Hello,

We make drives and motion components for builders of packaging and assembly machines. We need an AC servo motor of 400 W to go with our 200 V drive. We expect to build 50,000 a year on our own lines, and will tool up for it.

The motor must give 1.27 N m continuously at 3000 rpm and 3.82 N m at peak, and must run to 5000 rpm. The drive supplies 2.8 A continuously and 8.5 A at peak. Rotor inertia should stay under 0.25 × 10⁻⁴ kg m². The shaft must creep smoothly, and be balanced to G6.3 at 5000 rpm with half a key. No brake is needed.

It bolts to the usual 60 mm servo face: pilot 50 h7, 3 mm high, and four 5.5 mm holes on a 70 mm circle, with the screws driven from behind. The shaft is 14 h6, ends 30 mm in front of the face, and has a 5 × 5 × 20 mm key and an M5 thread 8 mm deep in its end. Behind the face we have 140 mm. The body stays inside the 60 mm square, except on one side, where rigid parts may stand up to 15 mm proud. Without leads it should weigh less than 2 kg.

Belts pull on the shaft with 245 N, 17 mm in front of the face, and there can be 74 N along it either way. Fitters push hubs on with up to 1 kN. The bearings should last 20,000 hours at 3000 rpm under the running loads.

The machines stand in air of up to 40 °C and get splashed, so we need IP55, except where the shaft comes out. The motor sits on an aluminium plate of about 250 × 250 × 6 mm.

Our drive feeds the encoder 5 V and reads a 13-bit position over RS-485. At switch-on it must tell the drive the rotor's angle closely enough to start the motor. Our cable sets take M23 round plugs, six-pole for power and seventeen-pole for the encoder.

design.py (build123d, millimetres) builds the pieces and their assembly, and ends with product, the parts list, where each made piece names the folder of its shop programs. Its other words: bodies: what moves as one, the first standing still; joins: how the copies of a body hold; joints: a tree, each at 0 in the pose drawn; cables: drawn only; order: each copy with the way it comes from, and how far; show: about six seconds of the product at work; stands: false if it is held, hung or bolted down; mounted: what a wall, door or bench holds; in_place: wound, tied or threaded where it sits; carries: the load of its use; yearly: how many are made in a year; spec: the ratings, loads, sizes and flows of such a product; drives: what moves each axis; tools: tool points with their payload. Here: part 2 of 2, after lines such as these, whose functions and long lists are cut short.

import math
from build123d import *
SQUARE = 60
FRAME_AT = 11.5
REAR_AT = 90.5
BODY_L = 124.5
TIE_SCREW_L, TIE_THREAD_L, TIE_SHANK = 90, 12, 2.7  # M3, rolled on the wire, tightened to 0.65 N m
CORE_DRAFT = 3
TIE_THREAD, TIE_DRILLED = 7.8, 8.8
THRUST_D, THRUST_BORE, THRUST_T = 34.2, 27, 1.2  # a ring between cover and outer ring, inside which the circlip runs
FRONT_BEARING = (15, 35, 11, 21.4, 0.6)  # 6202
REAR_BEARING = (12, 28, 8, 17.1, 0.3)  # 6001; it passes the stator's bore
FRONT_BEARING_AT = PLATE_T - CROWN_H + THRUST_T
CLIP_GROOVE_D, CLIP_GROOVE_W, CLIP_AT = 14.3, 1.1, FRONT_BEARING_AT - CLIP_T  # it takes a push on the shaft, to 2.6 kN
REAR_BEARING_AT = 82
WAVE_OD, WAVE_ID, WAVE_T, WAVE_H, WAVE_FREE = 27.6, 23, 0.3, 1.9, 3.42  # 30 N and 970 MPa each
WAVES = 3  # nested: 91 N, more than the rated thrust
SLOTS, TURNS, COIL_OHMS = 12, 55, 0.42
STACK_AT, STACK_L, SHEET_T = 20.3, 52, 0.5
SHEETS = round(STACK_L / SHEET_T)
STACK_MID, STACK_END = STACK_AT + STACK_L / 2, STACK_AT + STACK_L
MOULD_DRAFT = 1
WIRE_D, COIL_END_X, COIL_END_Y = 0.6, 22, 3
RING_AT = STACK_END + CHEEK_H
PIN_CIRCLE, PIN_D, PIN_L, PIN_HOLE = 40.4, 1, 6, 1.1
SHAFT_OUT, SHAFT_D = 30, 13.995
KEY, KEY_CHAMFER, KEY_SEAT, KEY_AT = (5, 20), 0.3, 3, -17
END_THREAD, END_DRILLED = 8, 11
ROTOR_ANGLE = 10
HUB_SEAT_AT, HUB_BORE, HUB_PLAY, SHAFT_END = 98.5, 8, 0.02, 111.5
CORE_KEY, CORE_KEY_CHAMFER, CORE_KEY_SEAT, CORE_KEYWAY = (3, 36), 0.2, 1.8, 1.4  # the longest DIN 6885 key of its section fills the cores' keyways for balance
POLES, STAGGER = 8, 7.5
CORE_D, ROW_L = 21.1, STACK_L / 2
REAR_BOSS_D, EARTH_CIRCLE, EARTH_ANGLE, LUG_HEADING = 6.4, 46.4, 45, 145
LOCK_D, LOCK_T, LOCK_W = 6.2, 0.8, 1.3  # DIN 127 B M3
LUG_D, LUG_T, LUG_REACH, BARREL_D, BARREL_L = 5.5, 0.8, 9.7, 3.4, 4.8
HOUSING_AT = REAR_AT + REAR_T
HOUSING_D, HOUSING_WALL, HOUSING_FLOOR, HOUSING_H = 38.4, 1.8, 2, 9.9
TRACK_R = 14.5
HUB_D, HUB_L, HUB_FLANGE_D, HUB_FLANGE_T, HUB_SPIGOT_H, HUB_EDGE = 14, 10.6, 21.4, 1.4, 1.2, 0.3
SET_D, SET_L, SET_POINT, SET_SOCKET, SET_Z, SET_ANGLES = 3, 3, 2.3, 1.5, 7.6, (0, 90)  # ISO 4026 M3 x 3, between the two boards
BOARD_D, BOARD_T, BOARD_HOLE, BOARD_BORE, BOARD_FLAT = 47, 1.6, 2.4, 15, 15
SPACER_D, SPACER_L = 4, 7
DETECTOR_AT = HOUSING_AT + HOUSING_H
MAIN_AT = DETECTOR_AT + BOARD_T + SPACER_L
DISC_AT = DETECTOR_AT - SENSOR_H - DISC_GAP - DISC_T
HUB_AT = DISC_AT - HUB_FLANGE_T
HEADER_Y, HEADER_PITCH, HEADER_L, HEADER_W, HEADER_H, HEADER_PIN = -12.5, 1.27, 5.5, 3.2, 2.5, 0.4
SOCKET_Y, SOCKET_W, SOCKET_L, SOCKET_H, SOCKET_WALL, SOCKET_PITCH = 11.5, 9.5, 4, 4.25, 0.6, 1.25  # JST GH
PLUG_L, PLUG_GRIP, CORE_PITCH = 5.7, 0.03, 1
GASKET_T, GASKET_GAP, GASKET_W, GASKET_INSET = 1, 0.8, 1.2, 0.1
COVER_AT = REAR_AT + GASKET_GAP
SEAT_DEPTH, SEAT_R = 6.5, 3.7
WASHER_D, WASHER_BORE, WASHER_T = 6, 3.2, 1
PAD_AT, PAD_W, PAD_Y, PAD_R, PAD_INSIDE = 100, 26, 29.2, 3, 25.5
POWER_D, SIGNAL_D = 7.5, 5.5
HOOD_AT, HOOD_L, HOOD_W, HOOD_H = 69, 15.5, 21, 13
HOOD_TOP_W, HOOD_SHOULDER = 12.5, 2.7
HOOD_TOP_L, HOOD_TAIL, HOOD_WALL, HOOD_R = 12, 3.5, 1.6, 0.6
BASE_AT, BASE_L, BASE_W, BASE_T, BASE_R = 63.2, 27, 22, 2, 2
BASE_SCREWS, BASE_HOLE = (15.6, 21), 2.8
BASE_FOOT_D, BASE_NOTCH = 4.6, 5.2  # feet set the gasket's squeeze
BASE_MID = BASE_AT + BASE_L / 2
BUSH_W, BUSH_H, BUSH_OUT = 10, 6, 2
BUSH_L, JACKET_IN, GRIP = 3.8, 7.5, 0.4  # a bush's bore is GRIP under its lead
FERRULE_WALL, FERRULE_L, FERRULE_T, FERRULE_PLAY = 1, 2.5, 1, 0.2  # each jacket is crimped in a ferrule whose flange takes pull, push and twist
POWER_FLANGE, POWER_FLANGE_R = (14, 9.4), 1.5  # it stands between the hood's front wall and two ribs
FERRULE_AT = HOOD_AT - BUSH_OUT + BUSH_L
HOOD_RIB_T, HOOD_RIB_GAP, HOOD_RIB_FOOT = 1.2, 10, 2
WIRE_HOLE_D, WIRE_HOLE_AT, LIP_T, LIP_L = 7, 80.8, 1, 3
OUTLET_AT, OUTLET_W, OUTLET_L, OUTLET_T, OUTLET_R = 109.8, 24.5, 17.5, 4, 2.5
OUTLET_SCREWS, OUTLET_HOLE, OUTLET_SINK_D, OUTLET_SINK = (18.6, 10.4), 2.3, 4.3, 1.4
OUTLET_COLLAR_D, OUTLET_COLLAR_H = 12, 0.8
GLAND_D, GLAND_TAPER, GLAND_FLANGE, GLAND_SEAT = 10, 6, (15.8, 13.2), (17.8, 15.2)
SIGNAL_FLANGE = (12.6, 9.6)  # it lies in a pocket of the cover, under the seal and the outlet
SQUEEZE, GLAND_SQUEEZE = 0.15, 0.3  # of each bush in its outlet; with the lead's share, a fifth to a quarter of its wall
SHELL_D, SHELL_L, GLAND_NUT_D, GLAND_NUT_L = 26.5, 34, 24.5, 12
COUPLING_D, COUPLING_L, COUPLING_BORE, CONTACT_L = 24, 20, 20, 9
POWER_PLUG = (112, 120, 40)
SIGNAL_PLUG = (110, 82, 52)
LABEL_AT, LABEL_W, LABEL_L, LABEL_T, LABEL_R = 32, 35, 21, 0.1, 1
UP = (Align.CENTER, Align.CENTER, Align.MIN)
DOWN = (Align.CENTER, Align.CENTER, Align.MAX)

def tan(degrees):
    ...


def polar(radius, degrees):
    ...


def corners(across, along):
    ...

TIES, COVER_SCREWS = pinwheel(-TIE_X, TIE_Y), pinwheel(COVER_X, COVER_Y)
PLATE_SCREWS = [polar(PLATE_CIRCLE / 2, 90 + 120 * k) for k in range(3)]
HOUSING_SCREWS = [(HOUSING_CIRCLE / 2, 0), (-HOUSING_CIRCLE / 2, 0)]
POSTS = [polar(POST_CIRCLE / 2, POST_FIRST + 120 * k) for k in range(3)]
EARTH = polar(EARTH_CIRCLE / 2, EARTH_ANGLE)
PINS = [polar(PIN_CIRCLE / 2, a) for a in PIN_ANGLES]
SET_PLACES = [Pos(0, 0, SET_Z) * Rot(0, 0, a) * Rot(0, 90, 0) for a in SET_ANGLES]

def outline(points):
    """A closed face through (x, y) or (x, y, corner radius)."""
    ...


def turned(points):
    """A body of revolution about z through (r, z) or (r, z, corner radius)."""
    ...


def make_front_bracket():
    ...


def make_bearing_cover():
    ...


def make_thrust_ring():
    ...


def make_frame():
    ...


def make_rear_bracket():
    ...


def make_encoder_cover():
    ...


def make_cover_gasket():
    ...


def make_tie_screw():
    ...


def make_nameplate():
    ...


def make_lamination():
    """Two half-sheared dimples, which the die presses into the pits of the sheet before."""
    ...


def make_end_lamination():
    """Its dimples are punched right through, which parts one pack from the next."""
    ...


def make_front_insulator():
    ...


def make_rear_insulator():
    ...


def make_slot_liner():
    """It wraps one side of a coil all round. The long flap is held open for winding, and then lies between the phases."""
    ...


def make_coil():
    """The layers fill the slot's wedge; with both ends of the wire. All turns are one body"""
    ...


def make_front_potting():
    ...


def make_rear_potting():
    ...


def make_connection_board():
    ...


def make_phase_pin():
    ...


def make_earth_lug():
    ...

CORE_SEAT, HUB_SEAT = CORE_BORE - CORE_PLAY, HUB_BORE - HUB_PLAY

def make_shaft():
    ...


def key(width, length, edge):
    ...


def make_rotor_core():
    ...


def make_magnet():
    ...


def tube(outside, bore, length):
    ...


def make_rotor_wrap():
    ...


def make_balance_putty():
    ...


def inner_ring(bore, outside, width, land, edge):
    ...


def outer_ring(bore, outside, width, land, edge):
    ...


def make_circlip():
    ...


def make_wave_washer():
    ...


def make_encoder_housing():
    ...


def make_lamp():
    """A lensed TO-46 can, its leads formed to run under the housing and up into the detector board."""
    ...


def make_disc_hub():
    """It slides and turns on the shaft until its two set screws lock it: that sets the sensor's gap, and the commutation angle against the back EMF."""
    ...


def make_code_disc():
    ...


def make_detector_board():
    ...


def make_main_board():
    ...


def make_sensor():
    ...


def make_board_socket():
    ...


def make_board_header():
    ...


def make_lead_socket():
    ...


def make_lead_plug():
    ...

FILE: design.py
# Outlets: x across the motor, y toward its rear, z = 0 on the housing under the gasket

def hood(wall):
    """The hood, or with a wall the room in it."""
    low, top, over, lean = GASKET_GAP, HOOD_H - wall, HOOD_H - wall + 1, tan(MOULD_DRAFT)
    half, crown = HOOD_W / 2 - wall, HOOD_TOP_W / 2 - wall / 3
    front, back = HOOD_AT - BASE_MID + wall, HOOD_AT + HOOD_L - BASE_MID - wall
    shoulder, tail = HOOD_H - HOOD_SHOULDER - wall / 2, HOOD_H - HOOD_TAIL - wall / 2
    side = [(half, low), (half - (shoulder - low) * lean, shoulder, 2 * HOOD_R), (crown, top, 2 * HOOD_R)]
    with BuildPart() as body:
        with BuildSketch(Plane.XZ):
            add(outline(side + [(-x, *rest) for x, *rest in side[::-1]]))
        extrude(amount=BASE_L, both=True)
        with BuildSketch(Plane.YZ):
            add(outline([(front, low), (back, low), (back - (tail - low) * lean, tail, 2 * HOOD_R), (front + HOOD_TOP_L - 1.4 * wall, over), (front + (over - low) * lean, over)]))
        extrude(amount=HOOD_W, both=True, mode=Mode.INTERSECT)
    return body.part


def hood_room():
    """The room in the hood, with two ribs that hang from its roof behind the ferrule's flange."""
    middle = FERRULE_AT + FERRULE_T + FERRULE_PLAY + HOOD_RIB_T / 2 - BASE_MID
    with BuildPart() as room:
        add(hood(HOOD_WALL))
        with BuildSketch(Plane.XY.offset(HOOD_H)):
            with Locations([(side * (HOOD_RIB_GAP + HOOD_W / 2) / 2, middle) for side in (-1, 1)]):
                Rectangle(HOOD_W / 2, HOOD_RIB_T)
        extrude(amount=HOOD_RIB_FOOT - HOOD_H, taper=MOULD_DRAFT / 2, mode=Mode.SUBTRACT)
    return room.part


def hood_skin():
    with BuildPart() as skin:
        add(hood(0))
        fillet([e for e in skin.faces().sort_by(Axis.Y)[0].edges() if e.center().Z > GASKET_GAP + 1], HOOD_R)
        with BuildSketch(Plane.XY.offset(GASKET_GAP)):
            RectangleRounded(BASE_W, BASE_L, BASE_R)
            with Locations(corners(*BASE_SCREWS)):
                Circle(BASE_HOLE / 2, mode=Mode.SUBTRACT)
        extrude(amount=BASE_T)
        with Locations(corners(*BASE_SCREWS)):
            add(tube(BASE_FOOT_D, BASE_HOLE, GASKET_GAP))
    return skin.part


def arch(width):
    """The bush's section: half round over the lead, with drafted sides down to the frame."""
    r = width / 2
    foot = r + BUSH_H * tan(CORE_DRAFT)
    with BuildSketch() as section:
        with BuildLine():
            ThreePointArc((r, BUSH_H), (0, BUSH_H + r), (-r, BUSH_H))
            Polyline((-r, BUSH_H), (-foot, 0), (foot, 0), (r, BUSH_H))
        make_face()
    return section.sketch


def bush_notch():
    with BuildPart() as notch:
        with BuildSketch(Plane.XZ.offset(BASE_MID - FERRULE_AT - FERRULE_T / 2)):
            add(arch(BUSH_W - 2 * SQUEEZE))
        extrude(amount=BASE_L / 2)
    return notch.part


def make_power_outlet():
    with BuildPart() as outlet:
        add(hood_skin())
        add(hood_room(), mode=Mode.SUBTRACT)
        add(bush_notch(), mode=Mode.SUBTRACT)
    return outlet.part


def make_power_seal():
    mouth = HOOD_AT - BUSH_OUT - BASE_MID
    with BuildPart() as seal:
        with BuildSketch():
            Rectangle(BASE_W, BASE_L)
            with Locations(corners(*(pitch + BASE_NOTCH for pitch in BASE_SCREWS))):
                RectangleRounded(2 * BASE_NOTCH, 2 * BASE_NOTCH, BASE_NOTCH / 2, mode=Mode.SUBTRACT)
        extrude(amount=GASKET_T)
        with Locations((0, WIRE_HOLE_AT - BASE_MID)):  # a lip lines the frame's hole
            Cone(WIRE_HOLE_D / 2 - LIP_L * tan(CORE_DRAFT), WIRE_HOLE_D / 2, LIP_L, align=DOWN)
            Hole(WIRE_HOLE_D / 2 - LIP_T)
        with BuildSketch(Plane.XZ.offset(-mouth)):
            add(arch(BUSH_W))
            with Locations((0, BUSH_H)):
                Circle((POWER_D - GRIP) / 2, mode=Mode.SUBTRACT)
        extrude(amount=-BUSH_L)
    return seal.part


def make_encoder_outlet():
    top, height = OUTLET_T, OUTLET_T + OUTLET_COLLAR_H - GASKET_GAP
    mouth = GLAND_D / 2 - GLAND_SQUEEZE
    with BuildPart() as outlet:
        with BuildSketch():
            RectangleRounded(OUTLET_W, OUTLET_L, OUTLET_R)
        extrude(amount=OUTLET_T, taper=MOULD_DRAFT)
        fillet(outlet.edges().group_by(Axis.Z)[-1], 0.4)
        add(turned([(0, top), (OUTLET_COLLAR_D / 2, top), (OUTLET_COLLAR_D / 2, top + OUTLET_COLLAR_H, HOOD_R), (0, top + OUTLET_COLLAR_H)]))
        with BuildSketch():  # its depth sets the seal's squeeze
            SlotOverall(*GLAND_SEAT)
        extrude(amount=GASKET_GAP, taper=CORE_DRAFT, mode=Mode.SUBTRACT)
        with Locations((0, 0, GASKET_GAP)):
            Cone(mouth, mouth - height * tan(GLAND_TAPER), height, align=UP, mode=Mode.SUBTRACT)
        with Locations([(x, y, top) for x, y in corners(*OUTLET_SCREWS)]):
            CounterBoreHole(OUTLET_HOLE / 2, OUTLET_SINK_D / 2, OUTLET_SINK)
    return outlet.part


def make_encoder_seal():
    height = OUTLET_T + OUTLET_COLLAR_H - GASKET_GAP
    with BuildPart() as seal:
        with BuildSketch():
            SlotOverall(*GLAND_FLANGE)
        extrude(amount=GASKET_T)
        with Locations((0, 0, GASKET_GAP)):
            Cone(GLAND_D / 2, GLAND_D / 2 - height * tan(GLAND_TAPER), height, align=UP)
        Hole((SIGNAL_D - GRIP) / 2)
    return seal.part


def ferrule(lead, flange, radius=None):
    """As crimped on the jacket; z runs from the flange's outer face into the motor."""
    bore = (lead - GRIP) / 2
    with BuildPart() as body:
        with BuildSketch():
            if radius:
                RectangleRounded(*flange, radius)
            else:
                SlotOverall(*flange)
        extrude(amount=FERRULE_T)
        Cylinder(bore + FERRULE_WALL, FERRULE_T + FERRULE_L, align=UP)
        Hole(bore)
    return body.part


def plug_shell(lead):
    """Gland nut and backshell of a round plug; the lead enters at z = 0."""
    nut, body = GLAND_NUT_D / 2, SHELL_D / 2
    return turned([(0, GLAND_NUT_L), (lead / 2, GLAND_NUT_L), (lead / 2, 2), (nut / 2, 2), (nut / 2 + 0.5, 0), (nut, 0, 1.5), (nut, GLAND_NUT_L - 1), (nut - 1, GLAND_NUT_L - 1),
                   (nut - 1, GLAND_NUT_L), (body, GLAND_NUT_L + 1, 1), (body, SHELL_L, 1.5), (0, SHELL_L)])


def plug_front(rings, pin):
    """The coupling with its keyed insert; rings are (radius, count) of the contacts."""
    r, bore, end = COUPLING_D / 2, COUPLING_BORE / 2, SHELL_L + COUPLING_L
    floor = end - CONTACT_L - 2
    with BuildPart() as front:
        add(turned([(0, SHELL_L), (r, SHELL_L), (r, SHELL_L + 6, 0.5), (r - 0.6, SHELL_L + 6), (r - 0.6, end, 0.5), (bore, end), (bore, floor), (0, floor)]))
        with Locations((0, 0, floor)):
            for radius, count in rings:
                with PolarLocations(radius, count):
                    Cylinder(pin / 2, CONTACT_L, align=UP)
            with Locations((0, bore)):
                Box(2, 2, CONTACT_L, align=UP)
    return front.part


# Standard parts

SCREW_HEADS = {2: (4, 1.6), 2.2: (4.2, 1.8), 2.5: (5, 2.1), 3: (5.6, 2.4)}


def pan_screw(d, length, point=0.12):
    (head, high), r = SCREW_HEADS[d], d / 2
    with BuildPart() as screw:
        add(turned([(0, -length), (r - point * d, -length), (r, 2 * point * d - length), (r, 0), (head / 2, 0), (head / 2, high, 0.55 * high), (0, high)]))
        with BuildSketch(Plane.XY.offset(high)):
            Rectangle(0.55 * head, 0.12 * head)
            Rectangle(0.12 * head, 0.55 * head)
        extrude(amount=-0.6 * high, mode=Mode.SUBTRACT)
    return screw.part


def make_lock_washer():
    with BuildPart() as washer:
        add(tube(LOCK_D, LOCK_D - 2 * LOCK_W, LOCK_T))
        with Locations(Location((LOCK_D / 2, 0, LOCK_T / 2), (30, 0, 0))):
            Box(LOCK_D / 2, 0.25, 4 * LOCK_T, mode=Mode.SUBTRACT)
    return washer.part


def make_set_screw():
    r, cone = SET_D / 2, (SET_D - SET_POINT) / 2
    with BuildPart() as screw:
        add(turned([(0, -SET_L), (SET_POINT / 2, -SET_L), (r, cone - SET_L), (r, 0), (0, 0)]))
        with BuildSketch():
            RegularPolygon(SET_SOCKET / 2, 6, major_radius=False)
        extrude(amount=-0.4 * SET_L, mode=Mode.SUBTRACT)
    return screw.part


# Places

AXIS = Location(Plane((0, 0, SQUARE / 2), x_dir=(-1, 0, 0), z_dir=(0, 1, 0)))
ROTOR = AXIS * Rot(0, 0, ROTOR_ANGLE)
OVER = Rot(180, 0, 0)
SEGMENTS = [AXIS * Rot(0, 0, 360 / SLOTS * k) for k in range(SLOTS)]
ROWS = [ROTOR * Pos(0, 0, STACK_MID - ROW_L / 2), ROTOR * Pos(0, 0, STACK_MID + ROW_L / 2) * Rot(0, 180, 0)]
HOOD = Pos(0, BASE_MID, SQUARE)
OUTLET = Pos(0, OUTLET_AT, SQUARE / 2 + PAD_Y)
LUG = AXIS * Pos(*EARTH, HOUSING_AT) * Rot(0, 0, LUG_HEADING)
HUB = ROTOR * Pos(0, 0, HUB_AT)
SOCKET = AXIS * Pos(0, SOCKET_Y, MAIN_AT + BOARD_T)


def at(station, x=0.0, y=0.0):
    return AXIS * Pos(x, y, station)


def on_table(x, y, heading):
    return Pos(x, y, SHELL_D / 2) * Rot(0, 0, -heading) * Rot(-90, 0, 0)


if __name__ == "__main__":
    lamination, liner, coil, magnet, core, putty = make_lamination(), make_slot_liner(), make_coil(), make_magnet(), make_rotor_core(), make_balance_putty()
    front_cap, rear_cap, pin, spacer, tie_screw = make_front_insulator(), make_rear_insulator(), make_phase_pin(), tube(SPACER_D, BOARD_HOLE, SPACER_L), make_tie_screw()
    washer, end_sheet, wave, set_screw = tube(WASHER_D, WASHER_BORE, WASHER_T), make_end_lamination(), make_wave_washer(), make_set_screw()
    m2x5, m2x6, m25x6, m3x35, tapping = pan_screw(2, 5), pan_screw(2, 6), pan_screw(2.5, 6), pan_screw(3, 35), pan_screw(2.2, 16, 0.4)
    assembly = Compound(children=[
        at(FRAME_AT) * make_frame(),  # Frame-1
        at(0) * make_front_bracket(),  # Front bracket-1
        at(0) * make_bearing_cover(),  # Bearing cover-1
        at(FRONT_BEARING_AT - THRUST_T) * make_thrust_ring(),  # Thrust ring-1
        *[at(0, x, y) * OVER * m2x5 for x, y in PLATE_SCREWS],  # Bearing cover screw
        at(REAR_AT) * make_rear_bracket(),  # Rear bracket-1
        *[at(HOUSING_AT, x, y) * tie_screw for x, y in TIES],  # Tie screw
        at(REAR_AT - (GASKET_T - GASKET_GAP) / 2) * make_cover_gasket(),  # Cover gasket-1
        at(COVER_AT) * make_encoder_cover(),  # Encoder cover-1
        *[at(BODY_L - SEAT_DEPTH, x, y) * washer for x, y in COVER_SCREWS],  # Sealing washer
        *[at(BODY_L - SEAT_DEPTH + WASHER_T, x, y) * m3x35 for x, y in COVER_SCREWS],  # Cover screw
        Pos(0, LABEL_AT + LABEL_L / 2, SQUARE) * make_nameplate(),  # Nameplate-1
        *[place * Pos(0, 0, STACK_AT + SHEET_T * i) * lamination for place in SEGMENTS for i in range(SHEETS - 1)],  # Lamination
        *[place * Pos(0, 0, STACK_END - SHEET_T) * end_sheet for place in SEGMENTS],  # End lamination
        *[place * Pos(0, 0, STACK_AT) * OVER * front_cap for place in SEGMENTS],  # Front insulator
        *[place * Pos(0, 0, STACK_END) * rear_cap for place in SEGMENTS],  # Rear insulator
        *[place * Pos(0, 0, STACK_MID) * Rot(turn, 0, 0) * liner for place in SEGMENTS for turn in (0, 180)],  # Slot liner
        *[place * Pos(0, 0, STACK_MID) * coil for place in SEGMENTS],  # Coil
        at(STACK_AT) * OVER * make_front_potting(),  # Front potting-1
        at(STACK_END) * make_rear_potting(),  # Rear potting-1
        at(RING_AT) * make_connection_board(),  # Connection board-1
        *[at(RING_AT, x, y) * pin for x, y in PINS],  # Phase pin
        LUG * make_earth_lug(),  # Earth lug-1
        LUG * Pos(0, 0, LUG_T) * make_lock_washer(),  # Earth lock washer-1
        LUG * Pos(0, 0, LUG_T + LOCK_T) * pan_screw(3, 8),  # Earth screw-1
        ROTOR * make_shaft(),  # Shaft-1
        ROTOR * Pos(0, SHAFT_D / 2 - KEY_SEAT, KEY_AT) * Rot(-90, 0, 90) * key(*KEY, KEY_CHAMFER),  # Output key-1
        ROTOR * Pos(0, CORE_SEAT / 2 - CORE_KEY_SEAT, STACK_MID) * Rot(-90, 0, 90) * key(*CORE_KEY, CORE_KEY_CHAMFER),  # Core key-1
        *[row * core for row in ROWS],  # Rotor core
        *[row * Rot(0, 0, 90 + STAGGER / 2 + 360 / POLES * k) * magnet for row in ROWS for k in range(POLES)],  # Magnet
        ROTOR * Pos(0, 0, STACK_AT) * make_rotor_wrap(),  # Rotor wrap-1
        *[row * Rot(0, 0, 90 + STAGGER / 2) * Pos(0, 0, -ROW_L / 2) * OVER * putty for row in ROWS],  # Balance putty
        at(FRONT_BEARING_AT) * inner_ring(*FRONT_BEARING),  # Front bearing inner ring-1
        at(FRONT_BEARING_AT) * outer_ring(*FRONT_BEARING),  # Front bearing outer ring-1
        ROTOR * Pos(0, 0, CLIP_AT) * make_circlip(),  # Shaft circlip-1
        at(REAR_BEARING_AT) * inner_ring(*REAR_BEARING),  # Rear bearing inner ring-1
        at(REAR_BEARING_AT) * outer_ring(*REAR_BEARING),  # Rear bearing outer ring-1
        *[at(REAR_BEARING_AT + REAR_BEARING[2] + k * WAVE_T) * wave for k in range(WAVES)],  # Wave washer
        at(HOUSING_AT) * make_encoder_housing(),  # Encoder housing-1
        *[at(HOUSING_AT + HOUSING_FLOOR, x, y) * m25x6 for x, y in HOUSING_SCREWS],  # Housing screw
        at(HOUSING_AT) * make_lamp(),  # Encoder lamp-1
        HUB * make_disc_hub(),  # Disc hub-1
        at(DISC_AT) * make_code_disc(),  # Code disc-1
        *[HUB * place * Pos(0, 0, HUB_SEAT / 2 + SET_L) * set_screw for place in SET_PLACES],  # Hub set screw
        at(DETECTOR_AT) * make_detector_board(),  # Detector board-1
        at(DETECTOR_AT, 0, TRACK_R) * make_sensor(),  # Optical sensor-1
        at(DETECTOR_AT + BOARD_T, 0, HEADER_Y) * make_board_socket(),  # Board socket-1
        *[at(DETECTOR_AT + BOARD_T, x, y) * spacer for x, y in POSTS],  # Board spacer
        at(MAIN_AT) * make_main_board(),  # Main board-1
        at(MAIN_AT, 0, HEADER_Y) * make_board_header(),  # Board header-1
        *[at(MAIN_AT + BOARD_T, x, y) * tapping for x, y in POSTS],  # Board screw
        SOCKET * make_lead_socket(),  # Lead socket-1
        SOCKET * make_lead_plug(),  # Lead plug-1
        HOOD * make_power_seal(),  # Power seal-1
        at(FERRULE_AT, 0, SQUARE / 2 + BUSH_H) * ferrule(POWER_D, POWER_FLANGE, POWER_FLANGE_R),  # Lead ferrule-1
        HOOD * make_power_outlet(),  # Power outlet-1
        *[HOOD * Pos(x, y, GASKET_GAP + BASE_T) * m25x6 for x, y in corners(*BASE_SCREWS)],  # Power outlet screw
        OUTLET * OVER * ferrule(SIGNAL_D, SIGNAL_FLANGE),  # Encoder lead ferrule-1
        OUTLET * make_encoder_seal(),  # Encoder seal-1
        OUTLET * make_encoder_outlet(),  # Encoder outlet-1
        *[OUTLET * Pos(x, y, OUTLET_T - OUTLET_SINK) * m2x6 for x, y in corners(*OUTLET_SCREWS)],  # Encoder outlet screw
        on_table(*POWER_PLUG) * plug_shell(POWER_D),  # Power plug shell-1
        on_table(*POWER_PLUG) * plug_front([(0, 1), (5.5, 5)], 2),  # Power plug coupling-1
        on_table(*SIGNAL_PLUG) * plug_shell(SIGNAL_D),  # Encoder plug shell-1
        on_table(*SIGNAL_PLUG) * plug_front([(0, 1), (3.3, 5), (6.6, 11)], 1),  # Encoder plug coupling-1
    ])


def copies(name, count):
    return [f"{name}-{k + 1}" for k in range(count)]


def made(folder, material, finish, **more):
    return {"folder": folder, "material": material, "finish": finish, **more}


def bought(name, material, finish, grams, **more):
    return {"bought": name, "material": material, "finish": finish, "grams": grams, **more}


def put(names, way=None, travel=None):
    step = {"put": [names] if isinstance(names, str) else list(names)}
    return {**step, "from": list(way), "travel": travel} if way else step


def outward(place, way=(1, 0, 0)):
    return [round(v, 4) for v in (place * Pos(*way)).position - place.position]


def spot(place, *offset):
    return [round(v, 2) for v in (place * Pos(*offset)).position]


def cable(d, finish, first, points, last):
    """Leaves its first point along first, runs smoothly through the rest and arrives along last."""
    steps = [(Vector(*b) - Vector(*a)) for a, b in zip(points, points[1:])]
    ways = [Vector(*first), *(a.normalized() * b.length + b.normalized() * a.length for a, b in zip(steps, steps[1:])), Vector(*last)]
    return {"d": d, "finish": finish, "through": [["stator", list(p), [round(v, 3) for v in way.normalized()]] for p, way in zip(points, ways)]}


FRONT, REAR, ABOVE, BELOW = (0, -1, 0), (0, 1, 0), (0, 0, 1), (0, 0, -1)
SHEET_NAMES = copies("Lamination", SLOTS * (SHEETS - 1))
STACKS = [[*SHEET_NAMES[k * (SHEETS - 1):(k + 1) * (SHEETS - 1)], f"End lamination-{k + 1}"] for k in range(SLOTS)]
LINERS, MAGNETS = copies("Slot liner", 2 * SLOTS), copies("Magnet", 2 * POLES)
FRONT_RINGS = ["Front bearing inner ring-1", "Front bearing outer ring-1"]
REAR_RINGS = ["Rear bearing inner ring-1", "Rear bearing outer ring-1"]
LOCKED = [("Tie screw", 4, "Front bracket-1"), ("Bearing cover screw", 3, "Front bracket-1"), ("Cover screw", 4, "Frame-1"), ("Power outlet screw", 4, "Frame-1"),
          ("Encoder outlet screw", 4, "Encoder cover-1"), ("Housing screw", 2, "Rear bracket-1"), ("Hub set screw", 2, "Disc hub-1")]
POWER_PLUG_NAME = "round power plug M23, 6 pins, 630 V 20 A, IP67"
SIGNAL_PLUG_NAME = "round signal plug M23, 17 pins, 60 V 3 A, IP67"


def segment_joins(k):
    stack, coil, front, rear = STACKS[k], f"Coil-{k + 1}", f"Front insulator-{k + 1}", f"Rear insulator-{k + 1}"
    return [*([a, b, "press"] for a, b in zip(stack, stack[1:])),  # the dimples: a pack leaves the die in one piece
            *([coil, held, "tie"] for held in (front, rear, *LINERS[2 * k:2 * k + 2])),
            [coil, "Connection board-1", "solder"],
            *([resin, held, "glue"] for resin, ends in (("Front potting-1", (stack[0], front)), ("Rear potting-1", (stack[-1], rear))) for held in ends)]


def segment_steps(k):
    return {"group": f"segment {k + 1}", "steps": [
        put(STACKS[k][0]), *(put(sheet, REAR, 3) for sheet in STACKS[k][1:]),
        put(f"Front insulator-{k + 1}", FRONT, 8), put(f"Rear insulator-{k + 1}", REAR, 8),
        *(put(name, outward(SEGMENTS[k], (0, side, 0)), 10) for name, side in zip(LINERS[2 * k:2 * k + 2], (1, -1))),
        {"put": [f"Coil-{k + 1}"], "in_place": "wound"}]}


def core_wire(finish, side, level, points, last):
    """One core of the power lead, from the end of its jacket down through the frame."""
    start = (side, HOOD_AT - BUSH_OUT + JACKET_IN, SQUARE + BUSH_H + level)
    wire = cable(1.6, finish, REAR, [start, (0.9 * side, WIRE_HOLE_AT + 0.9 * level, SQUARE), *points], last)
    wire["through"][1][2] = list(BELOW) if level > 0 else [0, 0.2, -0.98]
    return wire


def signal_wire(k, finish):
    """One core of the encoder lead, side by side with the others through the spare loop."""
    loop = [(x, y + (k - 2) * CORE_PITCH, z - (k - 2) * lift) for x, y, z, lift in SPARE_LOOP]
    return cable(0.9, finish, BELOW, [*loop, spot(SOCKET, (2 - k) * SOCKET_PITCH, PLUG_L + SOCKET_WALL - SOCKET_L / 2, SOCKET_H / 2)], BELOW)


def pin_side(k, degrees):
    return spot(at(RING_AT, *PINS[k]), *polar(PIN_D / 2, degrees), PIN_L - 2)


def plug_entry(plug):
    return [spot(on_table(*plug), 0, 0, depth) for depth in (0, GLAND_NUT_L)], outward(on_table(*plug), (0, 0, 1))


POWER_LOOP = [(0, HOOD_AT - BUSH_OUT - 2, SQUARE + BUSH_H), (4, 50, 67), (15.5, 33, 68), (25.5, 15, 70), (37.5, 3.5, 67.5), (49.5, -2.5, 59), (62.5, 0, 47), (77.5, 33.5, 27.5), (86, 72, 19.5), (97, 100, 14.5)]
SIGNAL_LOOP = [(0, OUTLET_AT, SQUARE + 4), (0, 109, 67.5), (-1, 87.5, 80.5), (0, 64, 77.5), (3.5, 43.5, 76), (8, 30, 73), (14.5, 19.5, 68.5), (28.5, 9.5, 55), (41.5, 11.5, 39.5), (50, 15.5, 31),
               (63, 23, 22), (79, 42, 16), (94, 66, 13)]
# The earth core runs through the rear bracket's notch to its lug
EARTH_WAY = [spot(at(station, x, y), 0, 0, 0) for station, x, y in ((83.1, -1.2, 24.8), (87, -1.8, 23), (91.8, -1.7, 24), (95.4, 1.2, 24.4), (96.3, 5, 24))]
# A spare length, so that the encoder is plugged in before the cover closes
SPARE_LOOP = [(0, OUTLET_AT, SQUARE / 2 + PAD_INSIDE, 0), (-3, 112, 50.5, -0.3), (-10, 118.5, 46, -0.3), (-12, 119.5, 37, 0), (0, 119.5, 28, 0), (12, 119.5, 37, 0), (12.5, 119.3, 45, 0), (6.8, 118.2, 50.6, 0.6)]

product = {
    "name": "AC servo motor, 400 W, 60 mm flange",
    "yearly": 50000,
    "pieces": {
        "Frame": made("frame", "aluminium 6063-T6", "black paint"),
        "Front bracket": made("front_bracket", "aluminium A380", "aluminium", inside="black paint",
                              threads=[{"male": False, "d": 3, "pitch": 0.5, "from": [x, y, FRAME_AT], "to": [x, y, FRAME_AT - TIE_THREAD]} for x, y in TIES]),
        "Bearing cover": made("bearing_cover", "steel DC01", "black paint"),
        "Thrust ring": made("thrust_ring", "steel DC01", "zinc steel"),
        "Rear bracket": made("rear_bracket", "aluminium A380", "aluminium"),
        "Encoder cover": made("encoder_cover", "aluminium A380", "black paint"),
        "Cover gasket": made("cover_gasket", "rubber NBR", "black rubber"),
        "Tie screw": made("tie_screw", "bolt steel 23MnB4", "zinc steel", threads=[{"male": True, "d": 3, "pitch": 0.5, "from": [0, 0, TIE_THREAD_L - TIE_SCREW_L], "to": [0, 0, -TIE_SCREW_L]}]),
        "Nameplate": made("nameplate", "PET", "white plastic"),
        "Lamination": made("lamination", "electrical steel M400-50A", "steel"),
        "End lamination": made("end_lamination", "electrical steel M400-50A", "steel"),
        "Front insulator": made("front_insulator", "PBT-GF30 V0", "#e8dfc4 plastic"),
        "Rear insulator": made("rear_insulator", "PBT-GF30 V0", "#e8dfc4 plastic"),
        "Slot liner": made("slot_liner", "PET", "white plastic"),  # NMN laminate, class 155: oriented polyester film between two aramid papers
        "Connection board": made("connection_board", "FR4", "green"),
        "Shaft": made("shaft", "steel C45", "bright steel", threads=[{"male": False, "d": 5, "pitch": 0.8, "from": [0, 0, -SHAFT_OUT], "to": [0, 0, END_THREAD - SHAFT_OUT]}]),
        "Rotor core": made("rotor_core", "sintered steel", "steel"),
        "Encoder housing": made("encoder_housing", "PPS-GF40", "#4a4038 plastic"),
        "Disc hub": made("disc_hub", "aluminium 6061-T6", "aluminium",
                         threads=[{"male": False, "d": SET_D, "pitch": 0.5, "from": spot(place, 0, 0, HUB_D / 2), "to": spot(place, 0, 0, HUB_BORE / 2)} for place in SET_PLACES]),
        "Detector board": made("detector_board", "FR4", "green"),
        "Main board": made("main_board", "FR4", "green"),
        "Power outlet": made("power_outlet", "PA6-GF30 V0", "black plastic"),
        "Power seal": made("power_seal", "rubber NBR", "black rubber"),
        "Encoder outlet": made("encoder_outlet", "PA6-GF30 V0", "black plastic"),
        "Encoder seal": made("encoder_seal", "rubber NBR", "black rubber"),
        "Coil": bought(f"enamelled copper winding wire {WIRE_D} mm, grade 2, class 155, {TURNS} turns, {COIL_OHMS} ohm", "copper", "copper", 17.5),
        "Front potting": bought("two-part epoxy potting resin, class 155", "epoxy", "#b07a30 plastic", 10),
        "Rear potting": bought("two-part epoxy potting resin, class 155, rear pour", "epoxy", "#b07a30 plastic", 10),
        "Phase pin": bought("turret solder terminal 1 x 6, 10 A", "brass", "tin", 0.06),
        "Earth lug": bought("bare crimp ring terminal 1.25 mm2, M3, protective earth", "copper", "tin", 0.4),
        "Earth lock washer": bought("spring lock washer M3, DIN 127 B, 3.1 x 6.2 x 0.8", "zinc steel", "zinc steel", 0.114),
        "Lead ferrule": bought("strain relief crimp ferrule for 7.5 mm cable, with flange 14 x 9.4", "brass", "tin", 1.3),
        "Encoder lead ferrule": bought("strain relief crimp ferrule for 5.5 mm cable, with flange 12.6 x 9.6", "brass", "tin", 1.1),
        "Sealing washer": bought("flat sealing ring 3.2 x 6 x 1, soft aluminium, for M3", "aluminium", "aluminium", 0.05),
        "Magnet": bought("neodymium arc magnet N42SH, 3 thick on R10.55, 26 long, nickel plated", "neodymium", "nickel", 3.9),
        "Rotor wrap": bought("aramid twine 0.2 mm, epoxy impregnated", "aramid cord", "#d8b83c plastic", 1.1),
        "Balance putty": bought("epoxy balancing putty", "epoxy", "#3060b0 plastic", 0.03),
        "Output key": bought("parallel key DIN6885 A 5 x 5 x 20, steel C45", "steel C45", "bright steel", 3.71),
        "Core key": bought("parallel key DIN6885 A 3 x 3 x 36, steel C45", "steel C45", "bright steel", 2.47),
        "Front bearing inner ring": {"bought": "BEARING 6202"},
        "Front bearing outer ring": {"bought": "BEARING 6202"},
        "Rear bearing inner ring": {"bought": "BEARING 6001"},
        "Rear bearing outer ring": {"bought": "BEARING 6001"},
        "Shaft circlip": bought("shaft circlip DIN 471 15 x 1, groove 14.3 x 1.1", "spring steel", "blackened spring steel", 0.718),
        "Wave washer": bought(f"wave spring washer for bearing 6001, {WAVE_OD} x {WAVE_ID} x {WAVE_T}, free height {WAVE_FREE}, 20 N/mm", "spring steel", "bright steel", 0.431, flexible=True),
        "Code disc": bought("chrome-on-glass code disc 33.2 x 18, 2048 lines, index and 8-pole commutation tracks", "glass", "clear", 1.5),
        "Encoder lamp": bought("collimated infrared LED 850 nm, TO-46, 1.5 V 20 mA", "steel and glass", "brass", 0.3),
        "Optical sensor": bought("phased-array optical encoder chip, 6 channels, QFN32 5 x 5, 3.3 V, to 120 C", "epoxy and glass", "black plastic", 0.06),
        "Board socket": bought("pin socket 2x4, 1.27 mm pitch, surface mount", "LCP and bronze", "black plastic", 0.15),
        "Board header": bought("pin header 2x4, 1.27 mm pitch, surface mount", "LCP and brass", "black plastic", 0.1),
        "Board spacer": bought("aluminium round spacer 7 long, bore 2.4, outside 4", "aluminium", "aluminium", 0.15),
        "Lead socket": bought("JST GH socket SM05B-GHS-TB, 5 pins, 1 A", "nylon", "#e8dfc4 plastic", 0.15),
        "Lead plug": bought("JST GH plug GHR-05V-S, 5 pins, 1 A", "PBT", "white plastic", 0.1),
        "Power plug shell": bought(POWER_PLUG_NAME, "PA6-GF30", "black plastic", 30),
        "Power plug coupling": bought(POWER_PLUG_NAME, "brass", "nickel", 40),
        "Encoder plug shell": bought(SIGNAL_PLUG_NAME, "PA6-GF30", "black plastic", 30),
        "Encoder plug coupling": bought(SIGNAL_PLUG_NAME, "brass", "nickel", 40),
        "Cover screw": {"bought": "ISO7045 M3x35", "finish": "blackened steel"},
        "Bearing cover screw": {"bought": "ISO7045 M2x5", "finish": "blackened steel"},
        "Power outlet screw": {"bought": "ISO7045 M2.5x6", "finish": "blackened steel"},
        "Encoder outlet screw": {"bought": "ISO7045 M2x6", "finish": "blackened steel"},
        "Housing screw": {"bought": "ISO7045 M2.5x6"},
        "Earth screw": {"bought": "ISO7045 M3x8"},
        "Board screw": {"bought": "TAPPING 2.2x16"},
        "Hub set screw": {"bought": "ISO4026 M3x3"},
    },
    "bodies": {
        "stator": ["Frame-1"],
        "rotor": ["Shaft-1", "Output key-1", "Core key-1", *copies("Rotor core", 2), *MAGNETS, "Rotor wrap-1", *copies("Balance putty", 2),
                  FRONT_RINGS[0], "Shaft circlip-1", REAR_RINGS[0], "Disc hub-1", "Code disc-1", *copies("Hub set screw", 2)],
    },
    "joins": [
        *(join for k in range(SLOTS) for join in segment_joins(k)),
        ["Front bracket-1", "Frame-1", "glue"],  # liquid gasket on the face, all round the tie screws' holes; it carries no load
        *([screw, held, "glue"] for name, count, held in LOCKED for screw in copies(name, count)),  # thread sealant, which locks them and shuts the frame's open holes
        [FRONT_RINGS[1], "Front bracket-1", "glue"], ["Shaft circlip-1", "Shaft-1", "snap"],
        ["Front potting-1", "Frame-1", "glue"], ["Rear potting-1", "Frame-1", "glue"], ["Rear potting-1", "Connection board-1", "glue"],
        *([pin, "Connection board-1", "solder"] for pin in copies("Phase pin", 3)),
        *([name, "Shaft-1", "glue"] for name in copies("Rotor core", 2)),
        *([name, "Shaft-1", "press"] for name in (FRONT_RINGS[0], REAR_RINGS[0], "Output key-1", "Core key-1")),
        *([name, f"Rotor core-{k // POLES + 1}", "glue"] for k, name in enumerate(MAGNETS)),
        *(["Rotor wrap-1", name, "tie"] for name in MAGNETS[::POLES]),
        *([f"Balance putty-{row + 1}", MAGNETS[row * POLES], "glue"] for row in range(2)),
        ["Code disc-1", "Disc hub-1", "glue"], ["Encoder lamp-1", "Encoder housing-1", "glue"], ["Nameplate-1", "Frame-1", "glue"],
        *([name, "Detector board-1", "solder"] for name in ("Encoder lamp-1", "Optical sensor-1", "Board socket-1")),
        *([name, "Main board-1", "solder"] for name in ("Board header-1", "Lead socket-1")),
        ["Encoder seal-1", "Encoder outlet-1", "press"],  # its cone is tight in the outlet's bore
        ["Lead plug-1", "Lead socket-1", "press"],  # the plug's own latch holds it
    ],
    "joints": [{"name": "shaft", "type": "hinge", "on": "stator", "moves": "rotor", "at": [0, 0, SQUARE / 2], "axis": list(REAR)}],
    "drives": [{"joint": "shaft", "by": ["Coil-1", "Magnet-1"], "rated": 1.27, "peak": 3.82, "speed": 5000 * 6, "brake": False}],
    "tools": [{"on": "Shaft-1", "at": [0, KEY_AT, SQUARE / 2], "payload_kg": 25}],  # the allowed radial load of 245 N, as a mass

    # Both rails come from the servo drive, which also has the fuses, the overload guard and the stop circuit; there is no brake or fan.
    # Power: 200 V three-phase PWM, 2.8 A rated, 8.5 A peak. Power plug, power lead (0.75 mm2), red U, white V and blue W
    #   to the phase pins, connection board, four coils in series in each phase, star point. Green-yellow to the earth lug.
    # Encoder: 5 V, 0.1 A. Encoder plug, encoder lead, lead plug (5 V, 0 V, RS-485 pair, shield), main board;
    #   its 3.3 V, 60 mA rail feeds the controller and, through the board header, the sensor and the lamp.
    # Both jackets are oil-resistant PVC rated 105 C, as UL style 2517; the power lead's cores, which end on the hot winding, are ETFE rated 150 C
    "cables": [
        cable(POWER_D, "black rubber", FRONT, [(0, HOOD_AT - BUSH_OUT + JACKET_IN, SQUARE + BUSH_H), *POWER_LOOP, *plug_entry(POWER_PLUG)[0]], plug_entry(POWER_PLUG)[1]),
        cable(SIGNAL_D, "black rubber", ABOVE, [(0, OUTLET_AT, SQUARE / 2 + PAD_INSIDE), *SIGNAL_LOOP, *plug_entry(SIGNAL_PLUG)[0]], plug_entry(SIGNAL_PLUG)[1]),
        core_wire("red plastic", -1, 1, [(-1.8, 82, 55), (-6.3, 83, 49.8), pin_side(0, 160)], (-1, 0, -0.6)),
        core_wire("white plastic", -1, -1, [(-0.7, 80.3, 55.5), pin_side(1, 120)], (-0.4, 0.4, -1)),
        core_wire("blue plastic", 1, -1, [(2.2, 80.6, 55), pin_side(2, 45)], (1, 0.3, -0.7)),
        core_wire("#9cc020 plastic", 1, 1, [*EARTH_WAY, spot(LUG, LUG_REACH, 0, BARREL_D / 2 + 0.1)], outward(LUG, (-1, 0, 0))),
        *(signal_wire(k, f"{colour} plastic") for k, colour in enumerate(("red", "black", "#70b8e8", "white", "grey"))),
    ],
    "order": [
        *(segment_steps(k) for k in range(SLOTS)),
        {"group": "ring board", "steps": [put("Connection board-1"), put(copies("Phase pin", 3), REAR, 8)]},
        # The packs are closed round a mandrel, which holds the ring until it is in the hot frame
        {"group": "wound stator", "steps": [put("@segment 1"), *(put(f"@segment {k + 1}", REAR, 70) for k in range(1, SLOTS)), put("@ring board", REAR, 12)]},
        {"group": "rotor", "steps": [
            put("Shaft-1"), put("Core key-1", outward(ROTOR, (0, 1, 0)), 8), put("Rotor core-1", REAR, 95), put("Rotor core-2", REAR, 70),
            *(put(name, outward(ROWS[k // POLES] * Rot(0, 0, 90 + STAGGER / 2 + 360 / POLES * k)), 8) for k, name in enumerate(MAGNETS)),
            {"put": ["Rotor wrap-1"], "in_place": "wound"}, put("Balance putty-1", FRONT, 6), put("Balance putty-2", REAR, 6),
            put(FRONT_RINGS, FRONT, 45), put("Shaft circlip-1", FRONT, 32), put(REAR_RINGS, REAR, 32)]},
        {"group": "front end", "steps": [put("Front bracket-1"), put("@rotor", FRONT, 115), put("Thrust ring-1", FRONT, 35), put("Bearing cover-1", FRONT, 35), put(copies("Bearing cover screw", 3), FRONT, 12)]},
        {"group": "rear end", "steps": [put("Rear bracket-1"), *(put(name, FRONT, 14) for name in copies("Wave washer", WAVES)[::-1])]},  # grease holds the washers in the bore
        {"group": "lamp housing", "steps": [put("Encoder housing-1"), put("Encoder lamp-1", FRONT, 16)]},
        {"group": "disc", "steps": [put("Disc hub-1"), put("Code disc-1", REAR, 6)]},
        {"group": "detector", "steps": [put("Detector board-1"), put("Optical sensor-1", FRONT, 5), put("Board socket-1", REAR, 8)]},
        {"group": "controller", "steps": [put("Main board-1"), put("Board header-1", FRONT, 8), put("Lead socket-1", REAR, 8)]},
        {"group": "power plug", "steps": [put(["Power plug shell-1", "Power plug coupling-1"])]},
        {"group": "encoder plug", "steps": [put(["Encoder plug shell-1", "Encoder plug coupling-1"])]},
        put("Frame-1"), put("@wound stator", REAR, 80),
        {"put": ["Front potting-1", "Rear potting-1"], "in_place": "poured"},
        # Each lead comes with its plug, and with its seal and ferrule already threaded on
        put("Power seal-1", ABOVE, 12), put("@power plug", ABOVE, 30), put("Lead ferrule-1", REAR, 10), put("Power outlet-1", ABOVE, 18), put(copies("Power outlet screw", 4), ABOVE, 16),
        put("@front end", FRONT, 105), put("@rear end", REAR, 30), put(copies("Tie screw", 4), REAR, 95),
        put("Earth lug-1", REAR, 10), put("Earth lock washer-1", REAR, 10), put("Earth screw-1", REAR, 16),
        put("@lamp housing", REAR, 18), put(copies("Housing screw", 2), REAR, 18), put("@disc", REAR, 15),
        put("@detector", REAR, 10), put(copies("Board spacer", 3), REAR, 10), put("@controller", REAR, 10), put(copies("Board screw", 3), REAR, 20),
        # The encoder is set on its live signals. The hub is drawn back onto a feeler on the sensor, and the housing is centred and screwed tight.
        # Direct current from U to V then holds the rotor, the hub is turned to the edge of its U track, and the set screws lock it.
        *(put(f"Hub set screw-{k + 1}", outward(HUB * place, (0, 0, 1)), 25) for k, place in enumerate(SET_PLACES)),
        put("Cover gasket-1", REAR, 32), put("Lead plug-1", ABOVE, 12), put("Encoder cover-1", REAR, 36), put(copies("Sealing washer", 4), REAR, 10), put(copies("Cover screw", 4), REAR, 44),
        put("Encoder lead ferrule-1", ABOVE, 10), put("Encoder seal-1", ABOVE, 10), put("Encoder outlet-1", ABOVE, 12), put(copies("Encoder outlet screw", 4), ABOVE, 12), put("@encoder plug", ABOVE, 30),
        put("Nameplate-1", ABOVE, 8), put("Output key-1", outward(ROTOR, (0, 1, 0)), 10),
    ],
    "show": [{"move": {"shaft": 90}, "seconds": 0.8}, {"move": {"shaft": -90}, "seconds": 1.2}, {"move": {"shaft": 1080}, "seconds": 2.5, "steady": True}, {"move": {"shaft": 720}, "seconds": 1.5}],
    "carries": [{"on": ["Shaft-1"], "newtons": 245}],
    "stands": False,
    "mounted": ["Front bracket-1"],
    "spec": {
        "grams": 1700, "volts": 200, "watts": 400, "ip": 55,  # but for the shaft's passage, which has no lip seal
        "mates": [["Front bracket-1", "PCD 70"], ["Shaft-1", "M5"]],
        "loads": [{"on": "Shaft-1", "newtons": 245, "way": list(BELOW), "at": [0, KEY_AT, SQUARE / 2]},
                  {"on": "Shaft-1", "newtons": 74, "way": list(REAR), "at": [0, -SHAFT_OUT, SQUARE / 2]}, {"joint": "shaft", "newton_metres": 3.82}],
    },
}
